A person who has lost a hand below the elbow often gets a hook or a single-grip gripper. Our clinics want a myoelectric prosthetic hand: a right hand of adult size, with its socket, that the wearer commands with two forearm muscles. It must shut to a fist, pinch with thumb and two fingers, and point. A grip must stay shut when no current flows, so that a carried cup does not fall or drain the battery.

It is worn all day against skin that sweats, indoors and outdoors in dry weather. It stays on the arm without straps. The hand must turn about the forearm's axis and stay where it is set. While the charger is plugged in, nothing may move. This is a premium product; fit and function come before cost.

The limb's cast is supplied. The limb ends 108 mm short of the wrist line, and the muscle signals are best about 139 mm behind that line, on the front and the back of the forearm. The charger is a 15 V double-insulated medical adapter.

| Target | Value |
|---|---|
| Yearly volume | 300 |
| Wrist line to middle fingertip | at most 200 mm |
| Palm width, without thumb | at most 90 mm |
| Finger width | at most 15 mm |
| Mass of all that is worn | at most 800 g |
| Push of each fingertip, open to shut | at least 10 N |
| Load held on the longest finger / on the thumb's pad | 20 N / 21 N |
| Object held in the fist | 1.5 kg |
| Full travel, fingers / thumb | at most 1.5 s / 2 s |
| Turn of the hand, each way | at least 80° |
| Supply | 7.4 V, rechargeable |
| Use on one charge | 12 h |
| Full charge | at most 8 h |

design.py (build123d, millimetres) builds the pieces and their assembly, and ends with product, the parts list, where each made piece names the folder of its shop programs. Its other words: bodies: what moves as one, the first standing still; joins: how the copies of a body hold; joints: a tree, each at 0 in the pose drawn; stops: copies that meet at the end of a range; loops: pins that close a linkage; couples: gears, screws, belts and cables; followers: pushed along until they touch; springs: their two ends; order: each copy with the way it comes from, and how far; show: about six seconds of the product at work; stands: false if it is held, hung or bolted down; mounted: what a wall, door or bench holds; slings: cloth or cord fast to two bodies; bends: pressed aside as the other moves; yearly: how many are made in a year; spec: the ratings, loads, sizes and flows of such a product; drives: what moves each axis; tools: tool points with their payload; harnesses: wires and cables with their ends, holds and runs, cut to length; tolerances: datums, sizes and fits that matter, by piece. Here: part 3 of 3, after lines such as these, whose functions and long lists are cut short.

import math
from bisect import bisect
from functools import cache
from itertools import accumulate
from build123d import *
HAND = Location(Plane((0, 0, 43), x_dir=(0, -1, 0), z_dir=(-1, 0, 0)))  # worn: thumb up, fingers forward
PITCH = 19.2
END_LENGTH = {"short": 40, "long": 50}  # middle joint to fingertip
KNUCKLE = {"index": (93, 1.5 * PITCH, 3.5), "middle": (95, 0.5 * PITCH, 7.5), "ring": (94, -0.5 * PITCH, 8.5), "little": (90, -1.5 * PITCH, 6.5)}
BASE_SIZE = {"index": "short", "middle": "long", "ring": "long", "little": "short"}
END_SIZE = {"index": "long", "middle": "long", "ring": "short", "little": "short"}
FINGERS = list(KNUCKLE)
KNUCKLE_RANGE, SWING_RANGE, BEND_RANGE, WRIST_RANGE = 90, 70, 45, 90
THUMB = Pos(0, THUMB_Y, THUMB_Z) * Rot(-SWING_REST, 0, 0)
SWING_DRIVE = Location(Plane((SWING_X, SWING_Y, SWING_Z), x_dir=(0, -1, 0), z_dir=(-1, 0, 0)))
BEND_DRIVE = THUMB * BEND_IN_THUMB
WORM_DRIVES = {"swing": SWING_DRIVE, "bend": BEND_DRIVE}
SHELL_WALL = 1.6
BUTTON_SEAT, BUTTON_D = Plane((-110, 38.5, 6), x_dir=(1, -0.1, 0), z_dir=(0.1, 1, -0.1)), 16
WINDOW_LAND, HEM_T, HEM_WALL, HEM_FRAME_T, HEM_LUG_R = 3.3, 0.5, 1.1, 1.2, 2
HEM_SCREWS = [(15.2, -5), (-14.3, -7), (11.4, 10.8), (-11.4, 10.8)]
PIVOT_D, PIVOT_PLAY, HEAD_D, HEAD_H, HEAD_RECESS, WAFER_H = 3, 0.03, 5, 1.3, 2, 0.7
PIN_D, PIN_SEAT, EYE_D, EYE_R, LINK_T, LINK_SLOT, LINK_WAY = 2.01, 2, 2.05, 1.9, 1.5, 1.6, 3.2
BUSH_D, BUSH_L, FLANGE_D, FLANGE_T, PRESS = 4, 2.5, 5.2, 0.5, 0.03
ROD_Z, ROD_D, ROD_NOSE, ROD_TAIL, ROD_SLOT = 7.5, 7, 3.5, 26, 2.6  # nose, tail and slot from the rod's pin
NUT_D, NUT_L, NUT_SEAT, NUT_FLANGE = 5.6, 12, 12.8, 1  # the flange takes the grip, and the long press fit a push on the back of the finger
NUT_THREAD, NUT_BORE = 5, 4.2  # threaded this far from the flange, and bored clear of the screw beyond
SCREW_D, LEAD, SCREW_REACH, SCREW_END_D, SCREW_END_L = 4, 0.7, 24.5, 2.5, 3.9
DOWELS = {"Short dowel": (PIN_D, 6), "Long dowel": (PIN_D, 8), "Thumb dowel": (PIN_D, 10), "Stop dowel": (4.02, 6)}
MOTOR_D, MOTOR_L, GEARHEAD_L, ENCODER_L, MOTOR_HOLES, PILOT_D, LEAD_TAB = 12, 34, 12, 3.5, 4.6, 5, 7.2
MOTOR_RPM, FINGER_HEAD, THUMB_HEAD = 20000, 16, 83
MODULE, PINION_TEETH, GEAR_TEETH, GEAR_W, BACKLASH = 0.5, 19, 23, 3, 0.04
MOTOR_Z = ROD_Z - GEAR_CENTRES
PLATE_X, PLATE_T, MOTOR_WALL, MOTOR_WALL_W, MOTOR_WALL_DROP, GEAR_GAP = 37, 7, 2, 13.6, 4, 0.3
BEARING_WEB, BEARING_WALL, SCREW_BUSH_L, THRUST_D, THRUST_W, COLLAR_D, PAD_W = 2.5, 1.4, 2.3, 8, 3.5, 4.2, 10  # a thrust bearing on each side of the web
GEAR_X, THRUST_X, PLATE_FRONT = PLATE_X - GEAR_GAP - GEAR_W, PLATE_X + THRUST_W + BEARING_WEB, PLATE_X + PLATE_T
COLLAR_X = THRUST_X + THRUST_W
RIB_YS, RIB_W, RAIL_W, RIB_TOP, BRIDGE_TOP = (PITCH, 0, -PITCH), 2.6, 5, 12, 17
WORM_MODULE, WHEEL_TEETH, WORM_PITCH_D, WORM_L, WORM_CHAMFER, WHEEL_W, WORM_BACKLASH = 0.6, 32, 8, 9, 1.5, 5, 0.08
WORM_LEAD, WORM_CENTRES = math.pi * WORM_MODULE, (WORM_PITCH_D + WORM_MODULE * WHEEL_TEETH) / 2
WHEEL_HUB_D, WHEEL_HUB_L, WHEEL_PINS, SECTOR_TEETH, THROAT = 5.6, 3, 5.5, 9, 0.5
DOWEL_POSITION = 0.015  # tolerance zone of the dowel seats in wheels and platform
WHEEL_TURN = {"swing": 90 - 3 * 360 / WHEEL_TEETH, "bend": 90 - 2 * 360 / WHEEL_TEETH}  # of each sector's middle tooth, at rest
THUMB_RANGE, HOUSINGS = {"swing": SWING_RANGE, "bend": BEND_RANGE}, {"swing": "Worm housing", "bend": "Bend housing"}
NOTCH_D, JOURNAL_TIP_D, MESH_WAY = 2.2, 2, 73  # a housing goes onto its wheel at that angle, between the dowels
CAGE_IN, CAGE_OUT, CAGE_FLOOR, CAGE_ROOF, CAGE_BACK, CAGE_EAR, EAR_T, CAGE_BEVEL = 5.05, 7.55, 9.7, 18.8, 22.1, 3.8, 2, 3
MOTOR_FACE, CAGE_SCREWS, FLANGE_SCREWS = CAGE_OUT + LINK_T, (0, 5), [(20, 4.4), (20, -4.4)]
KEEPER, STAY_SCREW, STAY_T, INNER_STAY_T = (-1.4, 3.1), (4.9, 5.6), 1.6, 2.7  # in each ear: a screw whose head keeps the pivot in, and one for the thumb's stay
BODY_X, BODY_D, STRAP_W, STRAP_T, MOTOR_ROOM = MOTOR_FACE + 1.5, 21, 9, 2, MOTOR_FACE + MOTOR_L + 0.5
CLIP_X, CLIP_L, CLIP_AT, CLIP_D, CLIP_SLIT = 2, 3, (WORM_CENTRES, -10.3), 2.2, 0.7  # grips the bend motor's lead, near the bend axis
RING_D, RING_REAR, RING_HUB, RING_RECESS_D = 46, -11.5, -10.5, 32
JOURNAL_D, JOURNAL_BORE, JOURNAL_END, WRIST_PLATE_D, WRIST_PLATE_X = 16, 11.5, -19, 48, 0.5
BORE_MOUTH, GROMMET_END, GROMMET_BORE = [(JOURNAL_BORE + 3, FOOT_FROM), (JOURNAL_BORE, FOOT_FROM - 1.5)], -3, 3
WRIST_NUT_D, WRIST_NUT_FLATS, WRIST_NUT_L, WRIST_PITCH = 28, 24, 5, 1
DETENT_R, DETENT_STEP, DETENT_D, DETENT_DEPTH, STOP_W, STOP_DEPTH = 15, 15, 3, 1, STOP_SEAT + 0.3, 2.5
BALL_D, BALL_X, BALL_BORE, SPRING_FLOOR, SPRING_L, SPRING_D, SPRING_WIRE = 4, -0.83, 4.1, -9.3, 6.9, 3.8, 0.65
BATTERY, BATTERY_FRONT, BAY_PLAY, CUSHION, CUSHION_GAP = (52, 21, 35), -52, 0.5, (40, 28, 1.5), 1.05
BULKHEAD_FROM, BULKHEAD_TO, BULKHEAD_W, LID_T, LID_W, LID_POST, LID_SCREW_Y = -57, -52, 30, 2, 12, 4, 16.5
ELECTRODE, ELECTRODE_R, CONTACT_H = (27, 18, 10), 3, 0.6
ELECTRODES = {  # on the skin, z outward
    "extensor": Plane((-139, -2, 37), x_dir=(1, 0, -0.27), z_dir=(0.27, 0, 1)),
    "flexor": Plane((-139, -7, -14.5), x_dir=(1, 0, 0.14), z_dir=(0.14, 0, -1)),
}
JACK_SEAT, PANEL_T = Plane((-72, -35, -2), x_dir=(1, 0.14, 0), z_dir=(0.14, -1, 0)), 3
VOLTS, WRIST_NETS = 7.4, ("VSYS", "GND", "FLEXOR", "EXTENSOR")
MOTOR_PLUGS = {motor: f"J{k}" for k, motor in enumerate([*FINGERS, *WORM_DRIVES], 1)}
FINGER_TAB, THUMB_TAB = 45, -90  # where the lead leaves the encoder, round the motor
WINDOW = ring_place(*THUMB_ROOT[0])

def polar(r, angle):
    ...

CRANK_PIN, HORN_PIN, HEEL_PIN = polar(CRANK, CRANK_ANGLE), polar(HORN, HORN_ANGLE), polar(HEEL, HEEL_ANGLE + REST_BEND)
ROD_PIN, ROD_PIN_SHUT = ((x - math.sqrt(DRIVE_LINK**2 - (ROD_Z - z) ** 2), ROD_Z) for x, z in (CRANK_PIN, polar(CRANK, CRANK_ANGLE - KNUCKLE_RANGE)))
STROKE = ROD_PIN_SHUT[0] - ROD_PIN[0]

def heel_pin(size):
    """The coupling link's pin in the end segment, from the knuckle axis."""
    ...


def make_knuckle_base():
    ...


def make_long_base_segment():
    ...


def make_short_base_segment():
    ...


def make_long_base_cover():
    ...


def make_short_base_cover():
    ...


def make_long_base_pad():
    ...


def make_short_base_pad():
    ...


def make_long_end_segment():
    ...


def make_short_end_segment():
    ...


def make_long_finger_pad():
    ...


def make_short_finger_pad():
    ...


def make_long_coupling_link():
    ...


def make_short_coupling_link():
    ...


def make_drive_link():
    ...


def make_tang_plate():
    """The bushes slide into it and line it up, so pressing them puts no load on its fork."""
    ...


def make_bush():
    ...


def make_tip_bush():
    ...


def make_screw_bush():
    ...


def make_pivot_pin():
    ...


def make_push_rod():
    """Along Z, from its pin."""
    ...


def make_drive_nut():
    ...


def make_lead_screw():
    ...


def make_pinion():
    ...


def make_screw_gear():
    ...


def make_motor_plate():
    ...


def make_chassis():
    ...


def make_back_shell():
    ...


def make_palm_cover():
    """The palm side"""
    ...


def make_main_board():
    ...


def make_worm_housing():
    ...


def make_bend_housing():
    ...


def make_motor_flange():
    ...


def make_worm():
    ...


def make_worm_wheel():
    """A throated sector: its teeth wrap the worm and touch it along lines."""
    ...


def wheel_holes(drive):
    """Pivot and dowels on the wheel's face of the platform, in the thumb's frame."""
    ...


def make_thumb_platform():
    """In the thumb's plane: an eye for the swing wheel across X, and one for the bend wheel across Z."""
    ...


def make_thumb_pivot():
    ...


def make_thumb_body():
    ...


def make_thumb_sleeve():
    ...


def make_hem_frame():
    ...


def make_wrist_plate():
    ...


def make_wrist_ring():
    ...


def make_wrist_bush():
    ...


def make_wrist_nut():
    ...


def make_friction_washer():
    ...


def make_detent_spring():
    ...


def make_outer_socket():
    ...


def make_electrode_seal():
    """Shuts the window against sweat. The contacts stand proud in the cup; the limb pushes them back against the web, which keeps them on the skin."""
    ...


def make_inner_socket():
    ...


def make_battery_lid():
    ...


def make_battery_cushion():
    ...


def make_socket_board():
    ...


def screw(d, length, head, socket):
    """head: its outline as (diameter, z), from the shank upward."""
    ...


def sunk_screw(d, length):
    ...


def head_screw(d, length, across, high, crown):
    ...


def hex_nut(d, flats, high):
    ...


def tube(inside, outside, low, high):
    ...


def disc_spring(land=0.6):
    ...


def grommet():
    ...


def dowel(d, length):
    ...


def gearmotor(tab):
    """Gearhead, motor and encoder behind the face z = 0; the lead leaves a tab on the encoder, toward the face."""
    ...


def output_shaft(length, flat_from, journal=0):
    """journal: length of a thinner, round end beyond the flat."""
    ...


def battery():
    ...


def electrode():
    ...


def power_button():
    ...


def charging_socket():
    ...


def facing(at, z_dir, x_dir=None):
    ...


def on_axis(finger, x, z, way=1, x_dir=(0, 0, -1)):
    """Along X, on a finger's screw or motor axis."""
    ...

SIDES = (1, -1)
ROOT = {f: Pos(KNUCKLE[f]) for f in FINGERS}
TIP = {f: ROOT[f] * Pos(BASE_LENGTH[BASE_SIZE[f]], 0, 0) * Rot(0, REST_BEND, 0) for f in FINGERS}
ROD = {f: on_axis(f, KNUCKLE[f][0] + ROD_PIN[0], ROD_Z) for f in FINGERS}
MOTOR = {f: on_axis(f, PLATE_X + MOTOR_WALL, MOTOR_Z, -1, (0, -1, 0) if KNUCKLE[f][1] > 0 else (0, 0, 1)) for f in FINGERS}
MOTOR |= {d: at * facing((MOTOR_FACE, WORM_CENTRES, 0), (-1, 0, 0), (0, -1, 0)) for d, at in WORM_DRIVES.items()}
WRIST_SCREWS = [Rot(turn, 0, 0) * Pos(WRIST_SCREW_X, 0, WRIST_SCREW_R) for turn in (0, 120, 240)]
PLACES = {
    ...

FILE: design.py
    "Drive nut": {f: ROD[f] * Pos(0, 0, -ROD_TAIL) for f in FINGERS},
    "Lead screw": {f: on_axis(f, COLLAR_X, ROD_Z) for f in FINGERS},
    "Screw bush": {f: on_axis(f, THRUST_X, ROD_Z) for f in FINGERS},
    **{name: {(f, s): on_axis(f, x, ROD_Z, s) for f in FINGERS for s, x in zip(SIDES, (THRUST_X, THRUST_X - BEARING_WEB))} for name in ("Thrust bearing seat", "Thrust bearing race")},
    "Screw gear": {f: on_axis(f, GEAR_X, ROD_Z) for f in FINGERS},
    "Gear nut": {f: on_axis(f, GEAR_X - 2, ROD_Z) for f in FINGERS},
    "Pinion": {f: on_axis(f, GEAR_X, MOTOR_Z) for f in FINGERS},
    "Finger motor": {f: MOTOR[f] for f in FINGERS},
    "Finger motor shaft": {f: on_axis(f, PLATE_X + MOTOR_WALL, MOTOR_Z, -1) for f in FINGERS},
    "Motor screw": {**{(f, s): facing((PLATE_X, y + s * MOTOR_HOLES, z + MOTOR_Z), (-1, 0, 0)) for f, (_, y, z) in KNUCKLE.items() for s in SIDES},
                    **{(d, s): MOTOR[d] * Pos(0, s * MOTOR_HOLES, LINK_T) for d in WORM_DRIVES for s in SIDES}},
    "Flange screw": {(d, hole): at * facing((MOTOR_FACE, *hole), (1, 0, 0)) for d, at in WORM_DRIVES.items() for hole in FLANGE_SCREWS},
    "Motor flange": {d: at * Location(Plane.YZ.offset(CAGE_OUT)) for d, at in WORM_DRIVES.items()},
    **{name: {d: WORM_DRIVES[d]} for d, name in HOUSINGS.items()},
    "Worm": {d: MOTOR[d] * Pos(0, 0, MOTOR_FACE) for d in WORM_DRIVES},
    "Worm wheel": {d: at * Rot(0, 0, WHEEL_TURN[d]) for d, at in WORM_DRIVES.items()},
    "Thumb motor": {"swing": MOTOR["swing"] * Rot(0, 0, 180), "bend": MOTOR["bend"]},
    "Thumb motor shaft": {d: MOTOR[d] for d in WORM_DRIVES},
    "Thumb pivot": WORM_DRIVES,
    "Keeper screw": {(d, s): at * facing((*KEEPER, s * CAGE_OUT), (0, 0, s)) for d, at in WORM_DRIVES.items() for s in SIDES},
    "Stay screw": {0: BEND_DRIVE * facing((*STAY_SCREW, -CAGE_OUT - STAY_T), (0, 0, -1))},
    "Stay pin": {0: BEND_DRIVE * Pos(*STAY_SCREW, CAGE_OUT + 0.2)},
    "Thumb platform": {0: THUMB},
    "Thumb body": {0: BEND_DRIVE},
    "Hem frame": {0: THUMB * WINDOW * Pos(0, 0, HEM_T)},
    "Hem screw": {hole: THUMB * WINDOW * facing((*hole, -SHELL_WALL), (0, 0, -1)) for hole in HEM_SCREWS},
    "Strap screw": {s: BEND_DRIVE * facing((s, CAGE_BACK + STRAP_T, 0), (0, 1, 0)) for s in CAGE_SCREWS},
    "Thumb sleeve": {0: THUMB},
}


def placed(name, piece):
    return [HAND * place * piece for place in PLACES[name].values()]


if __name__ == "__main__":
    assembly = Compound(children=[
        *placed("Outer socket", make_outer_socket()),  # Outer socket
        *placed("Inner socket", make_inner_socket()),  # Inner socket
        *placed("Electrode seal", make_electrode_seal()),  # Electrode seal
        *placed("Battery lid", make_battery_lid()),  # Battery lid
        *placed("Battery cushion", make_battery_cushion()),  # Battery cushion
        *placed("Socket board", make_socket_board()),  # Socket board
        *placed("Wrist ring", make_wrist_ring()),  # Wrist ring
        *placed("Wrist plate", make_wrist_plate()),  # Wrist plate
        *placed("Wrist bush", make_wrist_bush()),  # Wrist bush
        *placed("Wrist nut", make_wrist_nut()),  # Wrist nut
        *placed("Friction washer", make_friction_washer()),  # Friction washer
        *placed("Detent spring", make_detent_spring()),  # Detent spring
        *placed("Chassis", make_chassis()),  # Chassis
        *placed("Motor plate", make_motor_plate()),  # Motor plate
        *placed("Main board", make_main_board()),  # Main board
        *placed("Back shell", make_back_shell()),  # Back shell
        *placed("Palm cover", make_palm_cover()),  # Palm cover
        *placed("Knuckle base", make_knuckle_base()),  # Knuckle base
        *placed("Long base segment", make_long_base_segment()),  # Long base segment
        *placed("Short base segment", make_short_base_segment()),  # Short base segment
        *placed("Long base cover", make_long_base_cover()),  # Long base cover
        *placed("Short base cover", make_short_base_cover()),  # Short base cover
        *placed("Long base pad", make_long_base_pad()),  # Long base pad
        *placed("Short base pad", make_short_base_pad()),  # Short base pad
        *placed("Long end segment", make_long_end_segment()),  # Long end segment
        *placed("Short end segment", make_short_end_segment()),  # Short end segment
        *placed("Long finger pad", make_long_finger_pad()),  # Long finger pad
        *placed("Short finger pad", make_short_finger_pad()),  # Short finger pad
        *placed("Long coupling link", make_long_coupling_link()),  # Long coupling link
        *placed("Short coupling link", make_short_coupling_link()),  # Short coupling link
        *placed("Drive link", make_drive_link()),  # Drive link
        *placed("Tang plate", make_tang_plate()),  # Tang plate
        *placed("Bush", make_bush()),  # Bush
        *placed("Tip bush", make_tip_bush()),  # Tip bush
        *placed("Screw bush", make_screw_bush()),  # Screw bush
        *placed("Pivot pin", make_pivot_pin()),  # Pivot pin
        *placed("Push rod", make_push_rod()),  # Push rod
        *placed("Drive nut", make_drive_nut()),  # Drive nut
        *placed("Lead screw", make_lead_screw()),  # Lead screw
        *placed("Screw gear", make_screw_gear()),  # Screw gear
        *placed("Pinion", make_pinion()),  # Pinion
        *placed("Worm housing", make_worm_housing()),  # Worm housing
        *placed("Bend housing", make_bend_housing()),  # Bend housing
        *placed("Motor flange", make_motor_flange()),  # Motor flange
        *placed("Worm", make_worm()),  # Worm
        *placed("Worm wheel", make_worm_wheel()),  # Worm wheel
        *placed("Thumb pivot", make_thumb_pivot()),  # Thumb pivot
        *placed("Thumb platform", make_thumb_platform()),  # Thumb platform
        *placed("Thumb body", make_thumb_body()),  # Thumb body
        *placed("Hem frame", make_hem_frame()),  # Hem frame
        *placed("Thumb sleeve", make_thumb_sleeve()),  # Thumb sleeve
        *placed("Finger motor", gearmotor(FINGER_TAB)),  # Finger motor
        *placed("Finger motor shaft", output_shaft(MOTOR_WALL + GEAR_GAP + GEAR_W, MOTOR_WALL + GEAR_GAP)),  # Finger motor shaft
        *placed("Thumb motor", gearmotor(THUMB_TAB)),  # Thumb motor
        *placed("Thumb motor shaft", output_shaft(MOTOR_FACE + WORM_L / 2 - 0.3, MOTOR_FACE - WORM_L / 2 - 0.05, BUSH_L + FLANGE_T + 0.3)),  # Thumb motor shaft
        *placed("Thrust bearing seat", tube(3.2, THRUST_D, 0, 1)),  # Thrust bearing seat
        *placed("Thrust bearing race", tube(PIVOT_D, THRUST_D - 0.2, 1, THRUST_W)),  # Thrust bearing race
        *placed("Battery", battery()),  # Battery
        *placed("Electrode", electrode()),  # Electrode
        *placed("Power button", power_button()),  # Power button
        *placed("Button nut", hex_nut(12, 14, 2)),  # Button nut
        *placed("Charging socket", charging_socket()),  # Charging socket
        *placed("Charging socket nut", hex_nut(8, 10, 2)),  # Charging socket nut
        *placed("Disc spring", disc_spring()),  # Disc spring
        *placed("Grommet", grommet()),  # Grommet
        *placed("Detent ball", Sphere(BALL_D / 2)),  # Detent ball
        *placed("Set screw", screw(2.5, 5, [(2.5, 0)], 2)),  # Set screw
        *placed("Wrist screw", head_screw(3, 8, 5.7, 1.65, 2.6)),  # Wrist screw
        *placed("Lid screw", head_screw(2.5, 16, 5, 2.1, 2.9)),  # Lid screw
        *placed("Cover screw", head_screw(2, 16, 4, 1.6, 2.4)),  # Cover screw
        *placed("Wafer screw", head_screw(2, 4, HEAD_D, WAFER_H, 4)),  # Wafer screw
        *placed("Keeper screw", head_screw(2, 2, HEAD_D, WAFER_H, 4)),  # Keeper screw
        *placed("Flange screw", head_screw(1.6, 4, 3.2, 1.3, 2)),  # Flange screw
        *placed("Foot screw", sunk_screw(2.5, 8)),  # Foot screw
        *placed("Plate screw", sunk_screw(2, 10)),  # Plate screw
        *placed("Seat screw", sunk_screw(2, 6)),  # Seat screw
        *placed("Strap screw", sunk_screw(2, 5)),  # Strap screw
        *placed("Stay screw", sunk_screw(2, 4)),  # Stay screw
        *placed("Stay pin", screw(2, 5, [(2, 0)], 1.2)),  # Stay pin
        *placed("Deck screw", sunk_screw(2.5, 10)),  # Deck screw
        *placed("Hem screw", sunk_screw(1.6, 4)),  # Hem screw
        *placed("Motor screw", sunk_screw(1.6, 4)),  # Motor screw
        *placed("Gear nut", hex_nut(SCREW_END_D, 5, 2)),  # Gear nut
        *placed("Insert", tube(2, 3, -3, 0)),  # Insert
        *placed("Lid insert", tube(2.5, 3.5, -4, 0)),  # Lid insert
        *placed("Liner insert", tube(3, 4, -6, 0)),  # Liner insert
        *placed("Liner screw", head_screw(3, 12, 5.6, 2.4, 3.3)),  # Liner screw
        *placed("Short dowel", dowel(*DOWELS["Short dowel"])),  # Short dowel
        *placed("Long dowel", dowel(*DOWELS["Long dowel"])),  # Long dowel
        *placed("Stop dowel", dowel(*DOWELS["Stop dowel"])),  # Stop dowel
        *placed("Thumb dowel", dowel(*DOWELS["Thumb dowel"])),  # Thumb dowel
    ])


# ------------------------------------------------------------------ product
def one(piece, *tag):
    """The name of the copy under that tag."""
    tags = list(PLACES[piece])
    return f"{piece}-{tags.index(tag[0] if len(tag) == 1 else tag or 0) + 1}"


def every(piece, *first):
    """The names of all copies, or of those whose tag begins with one of these words."""
    return [f"{piece}-{k + 1}" for k, tag in enumerate(PLACES[piece]) if not first or tag[0] in first]


def sized(piece, finger):
    return one(f"{(END_SIZE if piece in ('end segment', 'finger pad') else BASE_SIZE)[finger].title()} {piece}", finger)


def at(point, frame=Location()):
    return [round(v, 3) for v in (HAND * frame * Pos(point)).position]


def way(direction, frame=Location()):
    return [round(v, 5) for v in (HAND * frame * Pos(direction)).position - (HAND * frame).position]


def pin(finger, side_view):
    return at((side_view[0], 0, side_view[1]), ROOT[finger])


def put(copies, source=None, travel=30, frame=Location()):
    return {"put": copies if isinstance(copies, list) else [copies]} | ({"from": way(source, frame), "travel": travel} if source else {})


def led(copy, moves, frame=Location()):
    return {"put": [copy], "path": [way(move, frame) for move in moves]}


def made(material, finish, *names):
    return {name: {"folder": name.lower().replace(" ", "_"), "material": material, "finish": finish} for name in names}


def both(piece):
    return f"Long {piece}", f"Short {piece}"


def thread(male, d, pitch, start, end):
    return {"male": male, "d": d, "pitch": pitch, "from": list(start), "to": list(end)}


FRONT, REAR, RADIAL, ULNAR, BACK, PALMAR = (1, 0, 0), (-1, 0, 0), (0, 1, 0), (0, -1, 0), (0, 0, 1), (0, 0, -1)
ACROSS, ALONG = way(RADIAL), way(FRONT)
SKIN, GREY, DARK = "#c58f68", "#464b4e", "#34363b"
MOTOR_THREADS = [thread(False, 1.6, 0.35, (*polar(MOTOR_HOLES, turn), 0), (*polar(MOTOR_HOLES, turn), -3)) for turn in range(0, 360, 90)]
FINGER_MOTOR, THUMB_MOTOR = (f"coreless DC gear motor 12 mm 7.4 V 2.5 W {MOTOR_RPM} rpm, planetary {head}:1, with magnetic encoder" for head in (FINGER_HEAD, THUMB_HEAD))

PIECES = {
    **made("PA12", SKIN + " gloss paint", "Outer socket"),
    **made("PA12", SKIN + " paint", "Inner socket"),
    **made("PA12", GREY + " matt paint", "Back shell", "Palm cover"),
    **made("PA12", DARK + " paint", *both("base cover"), *both("end segment")),
    **made("PA12", "black plastic", "Battery lid", "Thumb body"),
    **made("rubber NBR", GREY + " rubber", *both("base pad"), *both("finger pad")),
    **made("silicone", GREY + " rubber", "Thumb sleeve"),  # 20 Shore A
    **made("rubber EPDM", GREY + " rubber", "Electrode seal"),
    **made("aluminium 6061-T6", "aluminium", "Wrist ring", "Wrist nut"),
    **made("aluminium 7075-T6", "aluminium", "Chassis", "Motor plate", "Wrist plate", "Knuckle base", *HOUSINGS.values()),
    **made("stainless steel 420", "stainless steel", "Thumb platform"),  # bar that is sold quenched and tempered
    **made("aluminium 7075-T6", "polished aluminium", *both("base segment")),
    **made("stainless spring steel 301", "stainless steel", *both("coupling link"), "Drive link", "Detent spring"),
    **made("stainless steel 420", "stainless steel", "Pivot pin", "Thumb pivot", "Lead screw", "Worm"),  # bar that is sold quenched and tempered, yield 600 MPa; the worms are hardened further
    **made("stainless steel 304", "stainless steel", "Motor flange", "Hem frame"),
    **made("stainless steel 303", "stainless steel", "Push rod", "Pinion", "Tang plate"),
    **made("phosphor bronze", "bronze", "Bush", "Tip bush", "Screw bush", "Drive nut", "Worm wheel", "Wrist bush", "Friction washer"),
    **made("brass C360", "brass", "Screw gear"),
    **made("foam", "black foam", "Battery cushion"),
    **made("FR4", "green", "Main board", "Socket board"),
    "Finger motor": {"bought": FINGER_MOTOR, "finish": "steel", "grams": 16, "threads": MOTOR_THREADS},
    "Finger motor shaft": {"bought": FINGER_MOTOR, "finish": "steel", "grams": 0.5},
    "Thumb motor": {"bought": THUMB_MOTOR, "finish": "steel", "grams": 17, "threads": MOTOR_THREADS},
    "Thumb motor shaft": {"bought": THUMB_MOTOR, "finish": "steel", "grams": 1},
    **{f"Thrust bearing {part}": {"bought": "thrust ball bearing F3-8M, 3 x 8 x 3.5, 900 N static", "finish": "steel", "grams": 0.45} for part in ("seat", "race")},
    "Battery": {"bought": "lithium-ion pack 2S 7.4 V 2000 mAh, 8 A, with a protection circuit, and a 10k NTC thermistor B3380 on a third lead", "finish": "blue plastic", "grams": 78},
    "Electrode": {"bought": "myoelectric sensor 27 x 18 x 10, 5 to 19 V, 90 to 450 Hz", "finish": "grey plastic", "grams": 4.4},
    "Power button": {"bought": "latching push switch, flat 16 mm head, 24 V 0.2 A", "finish": GREY + " plastic", "grams": 3,
                     "threads": [thread(True, 12, 0.75, (0, 0, 0), (0, 0, -6))]},
    "Button nut": {"bought": "panel nut M12x0.75", "finish": "steel", "grams": 0.9, "threads": [thread(False, 12, 0.75, (0, 0, 0), (0, 0, 2))]},
    "Charging socket": {"bought": "JACK 5.5x2.1"},
    "Charging socket nut": {"bought": "panel nut M8x1", "finish": "steel", "grams": 0.6, "threads": [thread(False, 8, 1, (0, 0, 0), (0, 0, 2))]},
    "Grommet": {"bought": "tapered rubber grommet for an 11.5 mm hole and a 3.3 mm cable", "material": "rubber", "finish": "black rubber", "grams": 0.7},
    "Disc spring": {"bought": "disc spring DIN 2093 C, 31.5 x 16.3 x 0.8, 1.85 free, 660 N at 1.15, zinc-flake coated", "finish": "zinc steel", "grams": 3.4},

    **{name: {"bought": f"oversize dowel pin {d} x {length}, stainless, hardened and ground", "material": "stainless steel 420", "finish": "stainless steel", "grams": round(0.006 * d * d * length, 2)}
       for name, (d, length) in DOWELS.items()},
    "Stay pin": {"bought": "headless socket screw M2x5, stainless, with locking patch", "finish": "stainless steel", "grams": 0.1,
                 "threads": [thread(True, 2, 0.4, (0, 0, 0), (0, 0, -5))]},
    "Wrist screw": {"bought": "ISO7380 M3x8", "finish": "stainless steel"},
    **{name: {"bought": f"wafer-head screw M2x{length}, stainless, with locking patch", "finish": "stainless steel", "grams": 0.2,
              "threads": [thread(True, 2, 0.4, (0, 0, 0), (0, 0, -length))]} for name, length in (("Wafer screw", 4), ("Keeper screw", 2))},
    **{name: {"bought": "countersunk screw M1.6x4, stainless, with locking patch", "finish": "stainless steel", "grams": 0.1,
              "threads": [thread(True, 1.6, 0.35, (0, 0, -0.7), (0, 0, -4))]} for name in ("Motor screw", "Hem screw")},
    **{name: {"bought": standard} for name, standard in {
        "Detent ball": f"BALL {BALL_D}", "Set screw": "ISO4026 M2.5x5", "Deck screw": "ISO10642 M2.5x10", "Lid screw": "ISO7045 M2.5x16",
        "Cover screw": "ISO7045 M2x16", "Foot screw": "ISO10642 M2.5x8", "Plate screw": "ISO10642 M2x10",
        "Seat screw": "ISO10642 M2x6", "Strap screw": "ISO10642 M2x5", "Stay screw": "ISO10642 M2x4", "Flange screw": "ISO7045 M1.6x4",
        "Gear nut": "ISO4032 M2.5", "Insert": "INSERT M2x3", "Lid insert": "INSERT M2.5x4", "Liner insert": "INSERT M3x6", "Liner screw": "ISO7045 M3x12"}.items()},
}
for name, planned in {
    "Lead screw": [thread(True, SCREW_D, LEAD, (0, 0, SCREW_REACH), (0, 0, 2))],
    "Drive nut": [thread(False, SCREW_D, LEAD, (0, 0, -NUT_FLANGE), (0, 0, NUT_THREAD))],
    "Wrist plate": [thread(True, JOURNAL_D, WRIST_PITCH, (0, 0, JOURNAL_END), (0, 0, RING_HUB))],
    "Wrist nut": [thread(False, JOURNAL_D, WRIST_PITCH, (0, 0, 0), (0, 0, -WRIST_NUT_L))],
}.items():
    PIECES[name]["threads"] = planned

BODIES = {
    "socket": [one("Outer socket")],
    "detent ball": [one("Detent ball")],
    "palm": [copy for piece in ("Wrist plate", "Grommet", "Friction washer", "Wrist nut", "Set screw", "Foot screw", "Chassis", "Motor plate", "Plate screw", "Main board", "Back shell",
                                "Palm cover", "Cover screw", "Knuckle base", "Seat screw", "Deck screw", "Hem frame", "Hem screw", "Screw bush", "Thrust bearing seat", "Finger motor")
             for copy in every(piece)]
    + every("Motor screw", *FINGERS) + every("Insert", "shell") + every("Wafer screw", "board") + every("Thumb dowel", "deck") + [one("Insert", "tab", 0), one("Stop dowel")],
    "thumb platform": [one("Thumb platform"), *every("Worm wheel"), *every("Thumb dowel", *WORM_DRIVES), *(one("Bush", d, "platform") for d in WORM_DRIVES)],
    "thumb": [one("Thumb body"), one("Thumb sleeve"), *every("Strap screw"), one("Stay screw"), one("Stay pin")],
}
JOINTS = [
    {"name": "wrist", "type": "hinge", "on": "socket", "moves": "palm", "at": at((0, 0, 0)), "axis": ALONG, "range": [-WRIST_RANGE, WRIST_RANGE],
     "holds_by": [one("Disc spring"), one("Friction washer")]},  # the nut sets 2.3 N m: 21 N on the thumb's pad ask 1.85, and 1.5 kg 40 mm off the axis 0.6
    {"name": "wrist detent", "type": "slide", "on": "socket", "moves": "detent ball", "at": at((BALL_X, 0, -DETENT_R)), "axis": ALONG, "range": [-0.7, 0]},
    {"name": "thumb swing", "type": "hinge", "on": "palm", "moves": "thumb platform", "at": at((0, 0, 0), SWING_DRIVE), "axis": way(BACK, SWING_DRIVE), "range": [0, SWING_RANGE]},
    {"name": "thumb bend", "type": "hinge", "on": "thumb platform", "moves": "thumb", "at": at((0, 0, 0), BEND_DRIVE), "axis": way(PALMAR, BEND_DRIVE), "range": [0, BEND_RANGE]},
]
# Thread-locker holds the gear nuts where they take up the bearings' play; on the screws that have no locking patch it is not listed
JOINS = [
    [one("Wrist bush"), one("Wrist ring"), "press"], [one("Stop dowel"), one("Wrist plate"), "press"], [one("Grommet"), one("Wrist plate"), "press"],
    *([dowel_pin, one("Worm housing", "swing"), "press"] for dowel_pin in every("Thumb dowel", "deck")),
    *([bush, one("Motor plate"), "press"] for bush in every("Screw bush")),
    *([cushion, one("Battery"), "glue"] for cushion in every("Battery cushion")),
    # The knurled inserts are melted in
    *([insert, one("Back shell"), "press"] for insert in every("Insert", "shell")),
    [one("Insert", "tab", 0), one("Palm cover"), "press"],
    *([insert, one("Inner socket"), "press"] for insert in every("Liner insert") + every("Lid insert")),
    [one("Back shell"), one("Chassis"), "snap"], [one("Inner socket"), one("Outer socket"), "glue"],
    *([one("Electrode seal", e), other, "glue"] for e in ELECTRODES for other in (one("Electrode", e), one("Inner socket"))),
]
LOOPS, COUPLES, DRIVES, GROUPS = [], [], [], []
STOPS = [{"joint": "wrist", "at": side * WRIST_RANGE, "between": [one("Stop dowel"), one("Wrist ring")]} for side in SIDES]

# Gears, screws, worms and the links' eyes run in grease.
# A motor gives 3.5 mN m an ampere: 1.6 without end, 5 at a finger's limit of 1.43 A, which it draws only while a grip tightens, and 2.1 at the thumb's of 0.6 A.
# Finger: 19.4:1 at 76%, then the screw at 31%: 205 N, and 13.1 mm of stroke in 1.1 s. That is 1.4 N m at both ends and 1.9 between;
#   the longest finger's tip pushes with 12 N when open and 15 to 20 N from 15 degrees on. 30 N on its pad or its nail put 510 N on one of the two thrust bearings.
for f in FINGERS:
    knuckle, base, end, coupler = one("Knuckle base", f), sized("base segment", f), sized("end segment", f), sized("coupling link", f)
    rod, nut, link, lead_screw, gear = (one(piece, f) for piece in ("Push rod", "Drive nut", "Drive link", "Lead screw", "Screw gear"))
    bushes = {joint: [one("Bush", f, joint, s) for s in SIDES] for joint in ("knuckle", "middle")}
    pivots, pivot_screws, tang = every("Pivot pin", f), every("Wafer screw", f), one("Tang plate", f)
    horn_pin, end_pin, rod_pin = (one("Short dowel", f, name) for name in ("horn", "heel", "rod"))
    crank_pin, key_pin = (one("Long dowel", f, name) for name in ("crank", "key"))
    BODIES["palm"] += [*bushes["knuckle"], horn_pin, key_pin]
    BODIES |= {
        f"{f} base": [base, sized("base cover", f), sized("base pad", f), crank_pin, *pivots, *pivot_screws],
        f"{f} end": [end, sized("finger pad", f), end_pin, *bushes["middle"], tang],
        f"{f} coupling link": [coupler],
        f"{f} drive link": [link],
        f"{f} rod": [rod, nut, rod_pin],
        f"{f} screw": [lead_screw, gear, one("Gear nut", f), *every("Thrust bearing race", f)],
        f"{f} motor": [one("Finger motor shaft", f), one("Pinion", f)],
    }
    JOINTS += [
        {"name": f"{f} knuckle", "type": "hinge", "on": "palm", "moves": f"{f} base", "at": pin(f, (0, 0)), "axis": ACROSS, "range": [0, KNUCKLE_RANGE]},
        {"name": f"{f} middle joint", "type": "hinge", "on": f"{f} base", "moves": f"{f} end", "at": at((0, 0, 0), TIP[f]), "axis": ACROSS},
        {"name": f"{f} coupling link", "type": "hinge", "on": "palm", "moves": f"{f} coupling link", "at": pin(f, HORN_PIN), "axis": ACROSS},
        {"name": f"{f} rod", "type": "slide", "on": "palm", "moves": f"{f} rod", "at": pin(f, ROD_PIN), "axis": ALONG, "range": [0, round(STROKE + 0.1, 1)]},
        {"name": f"{f} drive link", "type": "hinge", "on": f"{f} rod", "moves": f"{f} drive link", "at": pin(f, ROD_PIN), "axis": ACROSS},
        {"name": f"{f} screw", "type": "hinge", "on": "palm", "moves": f"{f} screw", "at": at((0, 0, 0), on_axis(f, PLATE_X, ROD_Z)), "axis": ALONG},
        {"name": f"{f} motor", "type": "hinge", "on": "palm", "moves": f"{f} motor", "at": at((0, 0, 0), MOTOR[f]), "axis": ALONG},
    ]
    LOOPS += [
        {"between": [f"{f} drive link", f"{f} base"], "at": pin(f, CRANK_PIN), "axis": ACROSS},
        {"between": [f"{f} coupling link", f"{f} end"], "at": pin(f, heel_pin(BASE_SIZE[f])), "axis": ACROSS},
    ]
    COUPLES += [
        {"follows": f"{f} screw", "drive": f"{f} rod", "ratio": -360 / LEAD, "between": [lead_screw, nut]},
        {"follows": f"{f} motor", "drive": f"{f} screw", "ratio": -GEAR_TEETH / PINION_TEETH, "between": [one("Pinion", f), gear]},
    ]
    DRIVES.append({"joint": f"{f} knuckle", "by": [one("Finger motor", f), one("Finger motor shaft", f)], "rated": 0.45, "peak": 1.4, "speed": 82})
    JOINS += [[copy, knuckle, "press"] for copy in (*bushes["knuckle"], key_pin)] + [[copy, end, "press"] for copy in (*bushes["middle"], end_pin)]
    JOINS += [[crank_pin, base, "press"], [rod_pin, rod, "press"], [nut, rod, "press"], [one("Gear nut", f), lead_screw, "glue"], [one("Pinion", f), one("Finger motor shaft", f), "glue"],
              [sized("base cover", f), base, "glue"], [sized("base pad", f), base, "glue"], [sized("finger pad", f), end, "glue"]]
    JOINS += [[horn_pin, knuckle, "glue"], [tang, end, "glue"], [end_pin, tang, "press"]]
    STOPS.append({"joint": f"{f} knuckle", "at": 0, "between": [base, knuckle]})
    GROUPS += [
        {"group": f"{f} push rod", "steps": [put(rod), put(nut, REAR), put(link, FRONT), put(rod_pin, RADIAL)]},
        {"group": f"{f} fingertip", "steps": [
            put(end), put(tang, REAR, frame=TIP[f]), put(bushes["middle"][0], RADIAL), put(bushes["middle"][1], ULNAR), put(sized("finger pad", f), PALMAR, frame=TIP[f])]},
        {"group": f"{f} finger", "steps": [
            put(knuckle), put(bushes["knuckle"][0], RADIAL), put(bushes["knuckle"][1], ULNAR), put(f"@{f} push rod", FRONT, 60), put(key_pin, RADIAL),
            put(coupler, FRONT), put(horn_pin, RADIAL), put(f"@{f} fingertip", BACK), put(end_pin, RADIAL), put(base, BACK), put(crank_pin, RADIAL),
            put(sized("base cover", f), BACK), put(pivots, RADIAL), put(pivot_screws, ULNAR), put(sized("base pad", f), PALMAR)]},
    ]

# Thumb: 83:1 at 75%, then the worm, 32:1 at 35%: 1.1 N m without end; 1.5 at the limit, which is 21 N at the tip and 156 N on the teeth.
# The lead of 4.3 degrees and the drag of the worm's end on its bush's flange hold that without current, in slick grease too.
for d, body in (("swing", "palm"), ("bend", "thumb")):
    frame = WORM_DRIVES[d]
    housing, motor, shaft, worm, wheel = (one(piece, d) for piece in (HOUSINGS[d], "Thumb motor", "Thumb motor shaft", "Worm", "Worm wheel"))
    guides = {1: one("Bush", d, "worm"), -1: one("Tip bush", d)}
    BODIES[body] += [housing, motor, one("Thumb pivot", d), one("Motor flange", d), *guides.values(), *(copy for piece in ("Motor screw", "Flange screw", "Keeper screw") for copy in every(piece, d))]
    BODIES[f"{d} worm"] = [shaft, worm]
    JOINTS.append({"name": f"{d} worm", "type": "hinge", "on": body, "moves": f"{d} worm", "at": at((0, WORM_CENTRES, 0), frame), "axis": way(FRONT, frame)})
    COUPLES.append({"follows": f"{d} worm", "drive": f"thumb {d}", "ratio": WHEEL_TEETH, "between": [worm, wheel]})
    DRIVES.append({"joint": f"thumb {d}", "by": [motor, shaft], "rated": 1.1, "peak": 1.5, "speed": 45})
    JOINS += [[guide, housing, "press"] for guide in guides.values()] + [[one("Bush", d, "platform"), one("Thumb platform"), "press"]]
    JOINS += [[dowel_pin, other, "press"] for dowel_pin in every("Thumb dowel", d) for other in (wheel, one("Thumb platform"))]
    STOPS += [{"joint": f"thumb {d}", "at": end, "between": [one("Thumb dowel", d, s), housing]} for s, end in zip(SIDES, (0, THUMB_RANGE[d]))]
    GROUPS.append({"group": f"{d} motor", "steps": [put([motor, shaft]), put(one("Motor flange", d), REAR, frame=frame), put(every("Motor screw", d), REAR, frame=frame)]})
    GROUPS.append({"group": f"{d} drive", "steps": [
        put(housing), *(led(guide, [(-4 * s, 0, 0), (0, 0, 20)], frame) for s, guide in guides.items()), put(worm, BACK, frame=frame),
        put(f"@{d} motor", FRONT, frame=frame), put(every("Flange screw", d), FRONT, 45, frame), put(one("Keeper screw", d, 1), BACK, frame=frame)]})

GROUPS[-1]["steps"] += [put(one("Thumb body"), FRONT, 60, BEND_DRIVE), put(every("Strap screw"), RADIAL, frame=BEND_DRIVE),
                        put(one("Stay screw"), PALMAR, frame=BEND_DRIVE), put(one("Stay pin"), BACK, frame=BEND_DRIVE)]
GROUPS += [
    {"group": "platform", "steps": [put(one("Thumb platform")), *(step for d, frame in WORM_DRIVES.items() for step in (
        put(one("Bush", d, "platform"), PALMAR, frame=frame), put(one("Worm wheel", d), BACK, frame=frame), put(every("Thumb dowel", d), BACK, frame=frame)))]},
    {"group": "cover", "steps": [put(one("Palm cover")), put(one("Insert", "tab", 0), BACK)]},
    # Thumb, palm cover and sleeve are built as one unit on the bench, where the hem's screws lie open; the hem is worked over its frame like a tyre.
    {"group": "palm side", "steps": [
        put("@swing drive"), put(every("Thumb dowel", "deck"), BACK), put("@platform", (*polar(-1, MESH_WAY), 0), frame=SWING_DRIVE),
        put(one("Thumb pivot", "swing"), FRONT), put(one("Keeper screw", "swing", -1), FRONT),
        led("@cover", [(2, 1, -4), (2.5, 1, -3.5), (0, 1.3, -1.5), (0, 3.5, -1.2), (0, 6, -2), (0, 0, -40)]),
        led(one("Hem frame"), [(2, 0, -2), (2, 3, -1.5), (0, 10, -1), (0, 4, -6), (0, 0, -30)]), put("@bend drive", (*polar(1, MESH_WAY), 0), frame=BEND_DRIVE),
        put(one("Thumb pivot", "bend"), PALMAR, frame=BEND_DRIVE), put(one("Keeper screw", "bend", -1), PALMAR, frame=BEND_DRIVE),
        {"put": [one("Thumb sleeve")], "along": one("Thumb body")}, put(every("Hem screw"), PALMAR, frame=THUMB * WINDOW)]},
    {"group": "finger drives", "steps": [
        put(one("Motor plate")),
        put(every("Screw bush"), FRONT),
        *(put([one("Thrust bearing seat", f, s), one("Thrust bearing race", f, s)], (s, 0, 0)) for f in FINGERS for s in SIDES),
        *(put([one("Finger motor", f), one("Finger motor shaft", f)], FRONT) for f in FINGERS), put(every("Motor screw", *FINGERS), REAR),
        put(every("Lead screw"), FRONT, 50), put(every("Pinion"), REAR), put(every("Screw gear"), REAR), put(every("Gear nut"), REAR)]},
    {"group": "wrist plate", "steps": [put(one("Wrist plate")), put(one("Stop dowel"), REAR), put(one("Grommet"), FRONT)]},
    {"group": "wrist ring", "steps": [put(one("Wrist ring")), put(one("Wrist bush"), FRONT), put(one("Detent spring"), FRONT), put(one("Detent ball"), FRONT)]},
    {"group": "pack", "steps": [put(one("Battery")), *(put(one("Battery cushion", s), (0, s, 0)) for s in SIDES)]},
    {"group": "open hand", "steps": [
        put(one("Chassis")), put("@finger drives", BACK, 40), put(every("Plate screw"), BACK),
        *(step for f in FINGERS for step in (put(f"@{f} finger", FRONT, 50), put(every("Seat screw", f), PALMAR))),
        put("@wrist plate", REAR), put(every("Foot screw"), REAR), put("@palm side", PALMAR, 50), put(every("Deck screw"), BACK), put(one("Seat screw", "tab", 0), BACK),
        put(one("Main board"), BACK), put(every("Wafer screw", "board"), BACK),
        put("@wrist ring", REAR), put(one("Disc spring"), REAR), put(one("Friction washer"), REAR), put(one("Wrist nut"), REAR), put(one("Set screw"), BACK)]},
    {"group": "back", "steps": [put(one("Back shell")), put(every("Insert", "shell"), PALMAR)]},
    {"group": "hand", "steps": [put("@open hand"), put("@back", BACK, 40), put(every("Cover screw"), PALMAR)]},
    {"group": "liner", "steps": [put(one("Inner socket")), put(every("Lid insert") + every("Liner insert"), FRONT), *(
        put(one("Electrode seal", e), BACK, frame=Location(seat)) for e, seat in ELECTRODES.items())]},
]
ORDER = [
    *GROUPS, put(one("Outer socket")),
    put(one("Power button"), BACK, frame=Location(BUTTON_SEAT)), led(one("Button nut"), [-20 * BUTTON_SEAT.z_dir, (-120, 0, 0)]),
    put(one("Charging socket"), BACK, frame=Location(JACK_SEAT)), led(one("Charging socket nut"), [-20 * JACK_SEAT.z_dir, (-150, 0, 0)]),
    led("@liner", [(-3, -0.1, 0.2), (-19, -0.6, 0.6), (-20, 0, 0.7), (-13, 0.7, 4.5), (-115, 0, 0)]), put(every("Liner screw"), FRONT, 70),
    *(led(one("Electrode", e), [-20 * seat.z_dir, (-100, 0, 0)]) for e, seat in ELECTRODES.items()),
    put("@pack", FRONT, 110), put(one("Battery lid"), FRONT, 60), put(one("Socket board"), FRONT, 60), put(every("Lid screw"), FRONT, 70),
    put("@hand", FRONT), *(put(one("Wrist screw", k), BACK, frame=place) for k, place in enumerate(WRIST_SCREWS)),
]


def motor_nets(motor):
    name = motor.upper()
    return f"{name}_M1", f"{name}_M2", "+3V3", "GND", f"{name}_A", f"{name}_B"


def lead_end(copy, point, out, frame=Location()):
    return {"on": copy, "by": "lead", "at": at(point, frame), "out": way(out, frame)}


def gripped(by, point, along, frame=Location()):
    return {"by": by, "at": at(point, frame), "along": way(along, frame)}


def taped(copy, point, along):
    return gripped("tape", point, along) | {"on": copy}


def harness(name, after, source, plug, hold, route, wires, dressed=False):
    """A lead from its source, past one hold at most, to its plug. route: free lengths and points; wires: net, size and colour, amps."""
    return {
        "name": name, "after": after, "ends": {"source": source, "plug": plug}, "holds": {"hold": hold} if hold else {},
        "runs": [{"via": ["source", *(at(step) if isinstance(step, tuple) else step for step in route), "plug"], "dressed": dressed}],
        "wires": [[net, f"source.{k}", f"plug.{k}", kind, amps] for k, (net, kind, amps) in enumerate(wires, 1)],
    }


def motor_lead(motor, hold, route):
    (piece, tab), flexing = ("Finger motor", FINGER_TAB) if motor in FINGERS else ("Thumb motor", THUMB_TAB), motor == "bend"
    cores = zip(motor_nets(motor), (30, 30, 32, 32, 32, 32), ("red", "white", "blue", "black", "yellow", "green"), (0.45, 0.45, 0.01, 0.01, 0.001, 0.001))
    return harness(f"{motor.title()} motor lead", one("Main board") if motor in FINGERS else one("Deck screw"),
                   lead_end(one(piece, motor), (*polar(LEAD_TAB, tab), ENCODER_L - MOTOR_L), BACK, PLACES[piece][motor]),
                   {"board": one("Main board"), "ref": MOTOR_PLUGS[motor], "keyed": "cut to reach its own socket, and numbered"}, hold, route,
                   [(net, f"AWG{size} {'silicone' if flexing else 'PTFE'} {colour}", amps) for net, size, colour, amps in cores], dressed=motor in FINGERS)


def finger_lead(finger, y, lengths):
    """Along the top of a rib, over the motor plate and between two screw gears."""
    z = BRIDGE_TOP + 1.1
    return motor_lead(finger, taped(one("Motor plate"), (PLATE_FRONT - 1, y, z), REAR), [lengths[0], (PLATE_FRONT + 5, y, z - 0.5), "hold", lengths[1], (GEAR_X - 1, y, z)])


def in_thumb(*point):
    return tuple((BEND_DRIVE * Pos(point)).position)


def socket_plug(ref, **more):
    return {"board": one("Socket board"), "ref": ref, **more}


def on_bulkhead(y, side, d):
    return taped(one("Outer socket"), ((BULKHEAD_FROM + BULKHEAD_TO) / 2, y, side * (BULKHEAD_W + d) / 2), FRONT)


def electrode_lead(muscle, ref, wall, route):
    """Taped to the socket's wall just inside the wrist."""
    wires = [(net, f"AWG30 silicone {colour}", 0.002) for net, colour in (("VSENSOR", "red"), (f"{muscle.upper()}_RAW", "white"), ("GND", "black"))]
    return harness(f"{muscle.title()} lead", one("Electrode", muscle), lead_end(one("Electrode", muscle), (ELECTRODE[0] / 2, 0, 7), FRONT, PLACES["Electrode"][muscle]),
                   socket_plug(ref, keyed="marked with the muscle's name"), taped(one("Outer socket"), (-24, 0, wall), RADIAL), route, wires)


# Rails: VBAT, 7.4 V from the pack (8 A) through a slow 5 A fuse; VSYS, the same behind the power transistor, 2.7 A rated and 6.9 A for the moment in which all six motors stall;
#   +3V3, 100 mA from the main board's step-down converter (500 mA, 0.05 W lost), for controller, radio and six encoders; VSENSOR, 4 mA through 100 ohms, for the electrodes;
#   CHARGE, 15 V and 0.4 A from a double-insulated medical adapter to the socket board's charger, which gives the pack 0.5 A up to 8.4 V. An adapter that is plugged in cuts VSYS.
# The battery lead's third wire brings the pack's thermistor to the charger: no charge while the cells are outside 0 to 40 C.
# Motors and encoders, each on its own lead: index (J1) and thumb bend (J6) on bridge U3, middle (J2) and ring (J3) on U4, little (J4) and thumb swing (J5) on U5;
#   shunts limit the fingers to 1.43 A and the thumb to 0.6 A, and the encoders go to the controller, which zeroes them on each axis's open stop at a low current.
# Electrodes: their leads to the socket board, then the wrist loom to two ADC inputs. The power button is the stop button: its lead works the transistor that cuts VSYS.
# The thumb's leads are plugged while the main board is held above its posts, and the socket's while their board is held outside the wrist; their slack lies in loops.
# The wrist loom is soldered to the main board on the bench, drawn through the grommet, and gets its housing afterwards.
HARNESSES = [
    finger_lead("index", PITCH, (29, 19)), finger_lead("middle", 1.1, (28, 19)), finger_lead("ring", -1.1, (28, 19)), finger_lead("little", -PITCH, (28, 19)),
    motor_lead("swing", None, [76, (18, -15, -2), (16, -11, -8), (14, -13, -14), (10, -17, -13), (8, -13.5, -7), (9, -10, 0)]),
    motor_lead("bend", gripped(one("Thumb body"), (CLIP_X + CLIP_L / 2, *CLIP_AT), REAR, BEND_DRIVE),
               [35.5, in_thumb(16, WORM_CENTRES, -8), "hold", 100, (15, 24, -24), (13.5, 17, -19), (13, 14, -11), (13, 7, -7), (13, 5, -1), (12, 12, 0)]),
    harness("Wrist loom", one("Deck screw"), {"board": one("Main board"), "ref": "J7", "out": way(PALMAR)}, socket_plug("J2", fitted_in_place=True),
            gripped(one("Grommet"), ((GROMMET_END + WRIST_PLATE_X) / 2, 0, 0), REAR) | {"after": one("Main board")},
            [22.5, "hold", 103, (-19, 0, 0), (-29, 0, 0), (-36, 5, -2), (-33, 12, -2), (-26, 15, 4), (-22.5, 8, 12)],
            zip(WRIST_NETS, ("AWG22 silicone red", "AWG22 silicone black", "AWG28 silicone yellow", "AWG28 silicone green"), (2.7, 2.7, 0.001, 0.001))),
    harness("Battery lead", "@pack", lead_end(one("Battery"), (BATTERY_FRONT, 0, -15.5), (0.6, 0, -0.8)), socket_plug("J1"), None,
            [92, (-49, 1, -25), (-56, 7, -28), (-54, 15, -25), (-42, 11, -27), (-30, 4, -26), (-22, 0, -19)],
            [("VBAT", "AWG22 silicone red", 2.7), ("GND", "AWG22 silicone black", 2.7), ("WARMTH", "AWG22 silicone white", 0.001)]),
    harness("Button lead", one("Button nut"), lead_end(one("Power button"), (0, 0, -9), PALMAR, Location(BUTTON_SEAT)), socket_plug("J3"),
            on_bulkhead(22, -1, 1.8), [70, (-104, 22, 4), (-70, 23, -16), "hold", 82, (-46, 25, -8), (-43, 24, 6), (-37, 17, 16), (-29, 12, 14)],
            [("BUTTON", "AWG28 silicone white", 0.001), ("GND", "AWG28 silicone black", 0.001)]),
    harness("Charging lead", one("Charging socket nut"), lead_end(one("Charging socket"), (0, 0, -13), PALMAR, Location(JACK_SEAT)), socket_plug("J4"),
            on_bulkhead(-21, 1, 2.6), [40, (-75, -17, 5), (-70, -21, 16), "hold", 82, (-46, -26, 8), (-43, -27, -6), (-36, -21, -17), (-27, -15, -14)],
            [("CHARGE", "AWG24 silicone red", 0.4), ("GND", "AWG24 silicone black", 0.4)]),
    electrode_lead("flexor", "J5", -27.1, [115, (-90, -10, -24), (-45, -14, -26), (-28, -10, -25), "hold", 52, (-24, 14, -21), (-26, 21, -10), (-31, 16, -6)]),
    electrode_lead("extensor", "J6", 23.7, [120, (-90, 6, 26), (-45, 14, 20), (-28, 10, 21), "hold", 50, (-24, -14, 18), (-26, -21, 9), (-31, -16, 5)]),
]


def grip(index, middle, ring_finger, little, swing, bend):
    return dict(zip((f"{f} knuckle" for f in FINGERS), (index, middle, ring_finger, little))) | {"thumb swing": swing, "thumb bend": bend}


def fingertip(finger):
    return at((END_LENGTH[END_SIZE[finger]] - 8, 0, -6), TIP[finger])


def dowel_seats(points):
    return {"features": [{"at": [round(v, 3) for v in point], "d": PIN_SEAT, "position": DOWEL_POSITION} for point in points]}


TOLERANCES = {
    # Two dowels are pressed through each wheel and the platform: each pair of seats is reamed in one set-up, and its positions are inspected.
    "Worm wheel": dowel_seats((0, s * WHEEL_PINS, 0) for s in SIDES),
    "Thumb platform": dowel_seats(hole for d in WORM_DRIVES for hole in wheel_holes(d)[1:]),
    # Once the tang plate is bonded and the bushes are in, the seat of the link's pin is reamed through the nylon, with the plate's hole as the guide.
    "together": [[segment, "Tang plate"] for segment in both("end segment")],
}
THUMB_PAD = at((60, 69, 0), THUMB)
product = {
    "name": "Myoelectric prosthetic hand with below-elbow socket",
    "yearly": 300,
    "pieces": PIECES,
    "bodies": BODIES,
    "joins": JOINS,
    "joints": JOINTS,
    "loops": LOOPS,
    "couples": COUPLES,
    "drives": DRIVES,
    "stops": STOPS,
    "followers": [{"joint": "wrist detent", "between": [one("Detent ball"), one("Wrist plate")], "toward": 1}],
    "springs": [{"copy": one("Detent spring"), "from": ["socket", at((SPRING_FLOOR, 0, -DETENT_R))], "to": ["detent ball", at((SPRING_FLOOR + SPRING_L, 0, -DETENT_R))]}],
    # The sleeve is clamped to the palm at its hem and sits close on the thumb's tip; between them its bellows folds, and is drawn straight at the end of the swing.
    "slings": [[one("Thumb sleeve"), "palm", "thumb"]],
    "bends": [[one("Thumb sleeve"), one("Thumb platform")]],
    "tools": [
        *({"on": sized("finger pad", f), "at": fingertip(f), "payload_kg": 1} for f in FINGERS),
        {"on": one("Thumb body"), "at": THUMB_PAD, "payload_kg": 1.5},
    ],
    "tolerances": TOLERANCES,
    "harnesses": HARNESSES,
    "order": ORDER,
    "show": [
        {"move": grip(47, 52, 90, 90, 67, 30), "seconds": 1.5},  # three-finger pinch
        {"move": grip(0, 0, 0, 0, 0, 0), "seconds": 1.5},
        {"move": grip(76, 84, 90, 90, 0, 38) | {"wrist": 45}, "seconds": 1.2},  # fist; the wearer's other hand turns the wrist
        {"move": grip(0, 86, 90, 90, 0, 0) | {"wrist": -45}, "seconds": 1.2},  # pointing
        {"move": grip(0, 0, 0, 0, 0, 0) | {"wrist": 0}, "seconds": 1.1},
    ],
    "stands": False,
    "mounted": [one("Inner socket")],  # on the wearer's arm
    "spec": {
        "grams": 720, "volts": VOLTS, "run_hours": 12,
        "loads": [{"on": one("Thumb body"), "newtons": 21, "way": way(RADIAL, BEND_DRIVE), "at": THUMB_PAD},  # full grip, on the thumb and on the longest finger
                  {"on": sized("finger pad", "middle"), "newtons": 20, "way": way(BACK, TIP["middle"]), "at": fingertip("middle")}],
    },
}
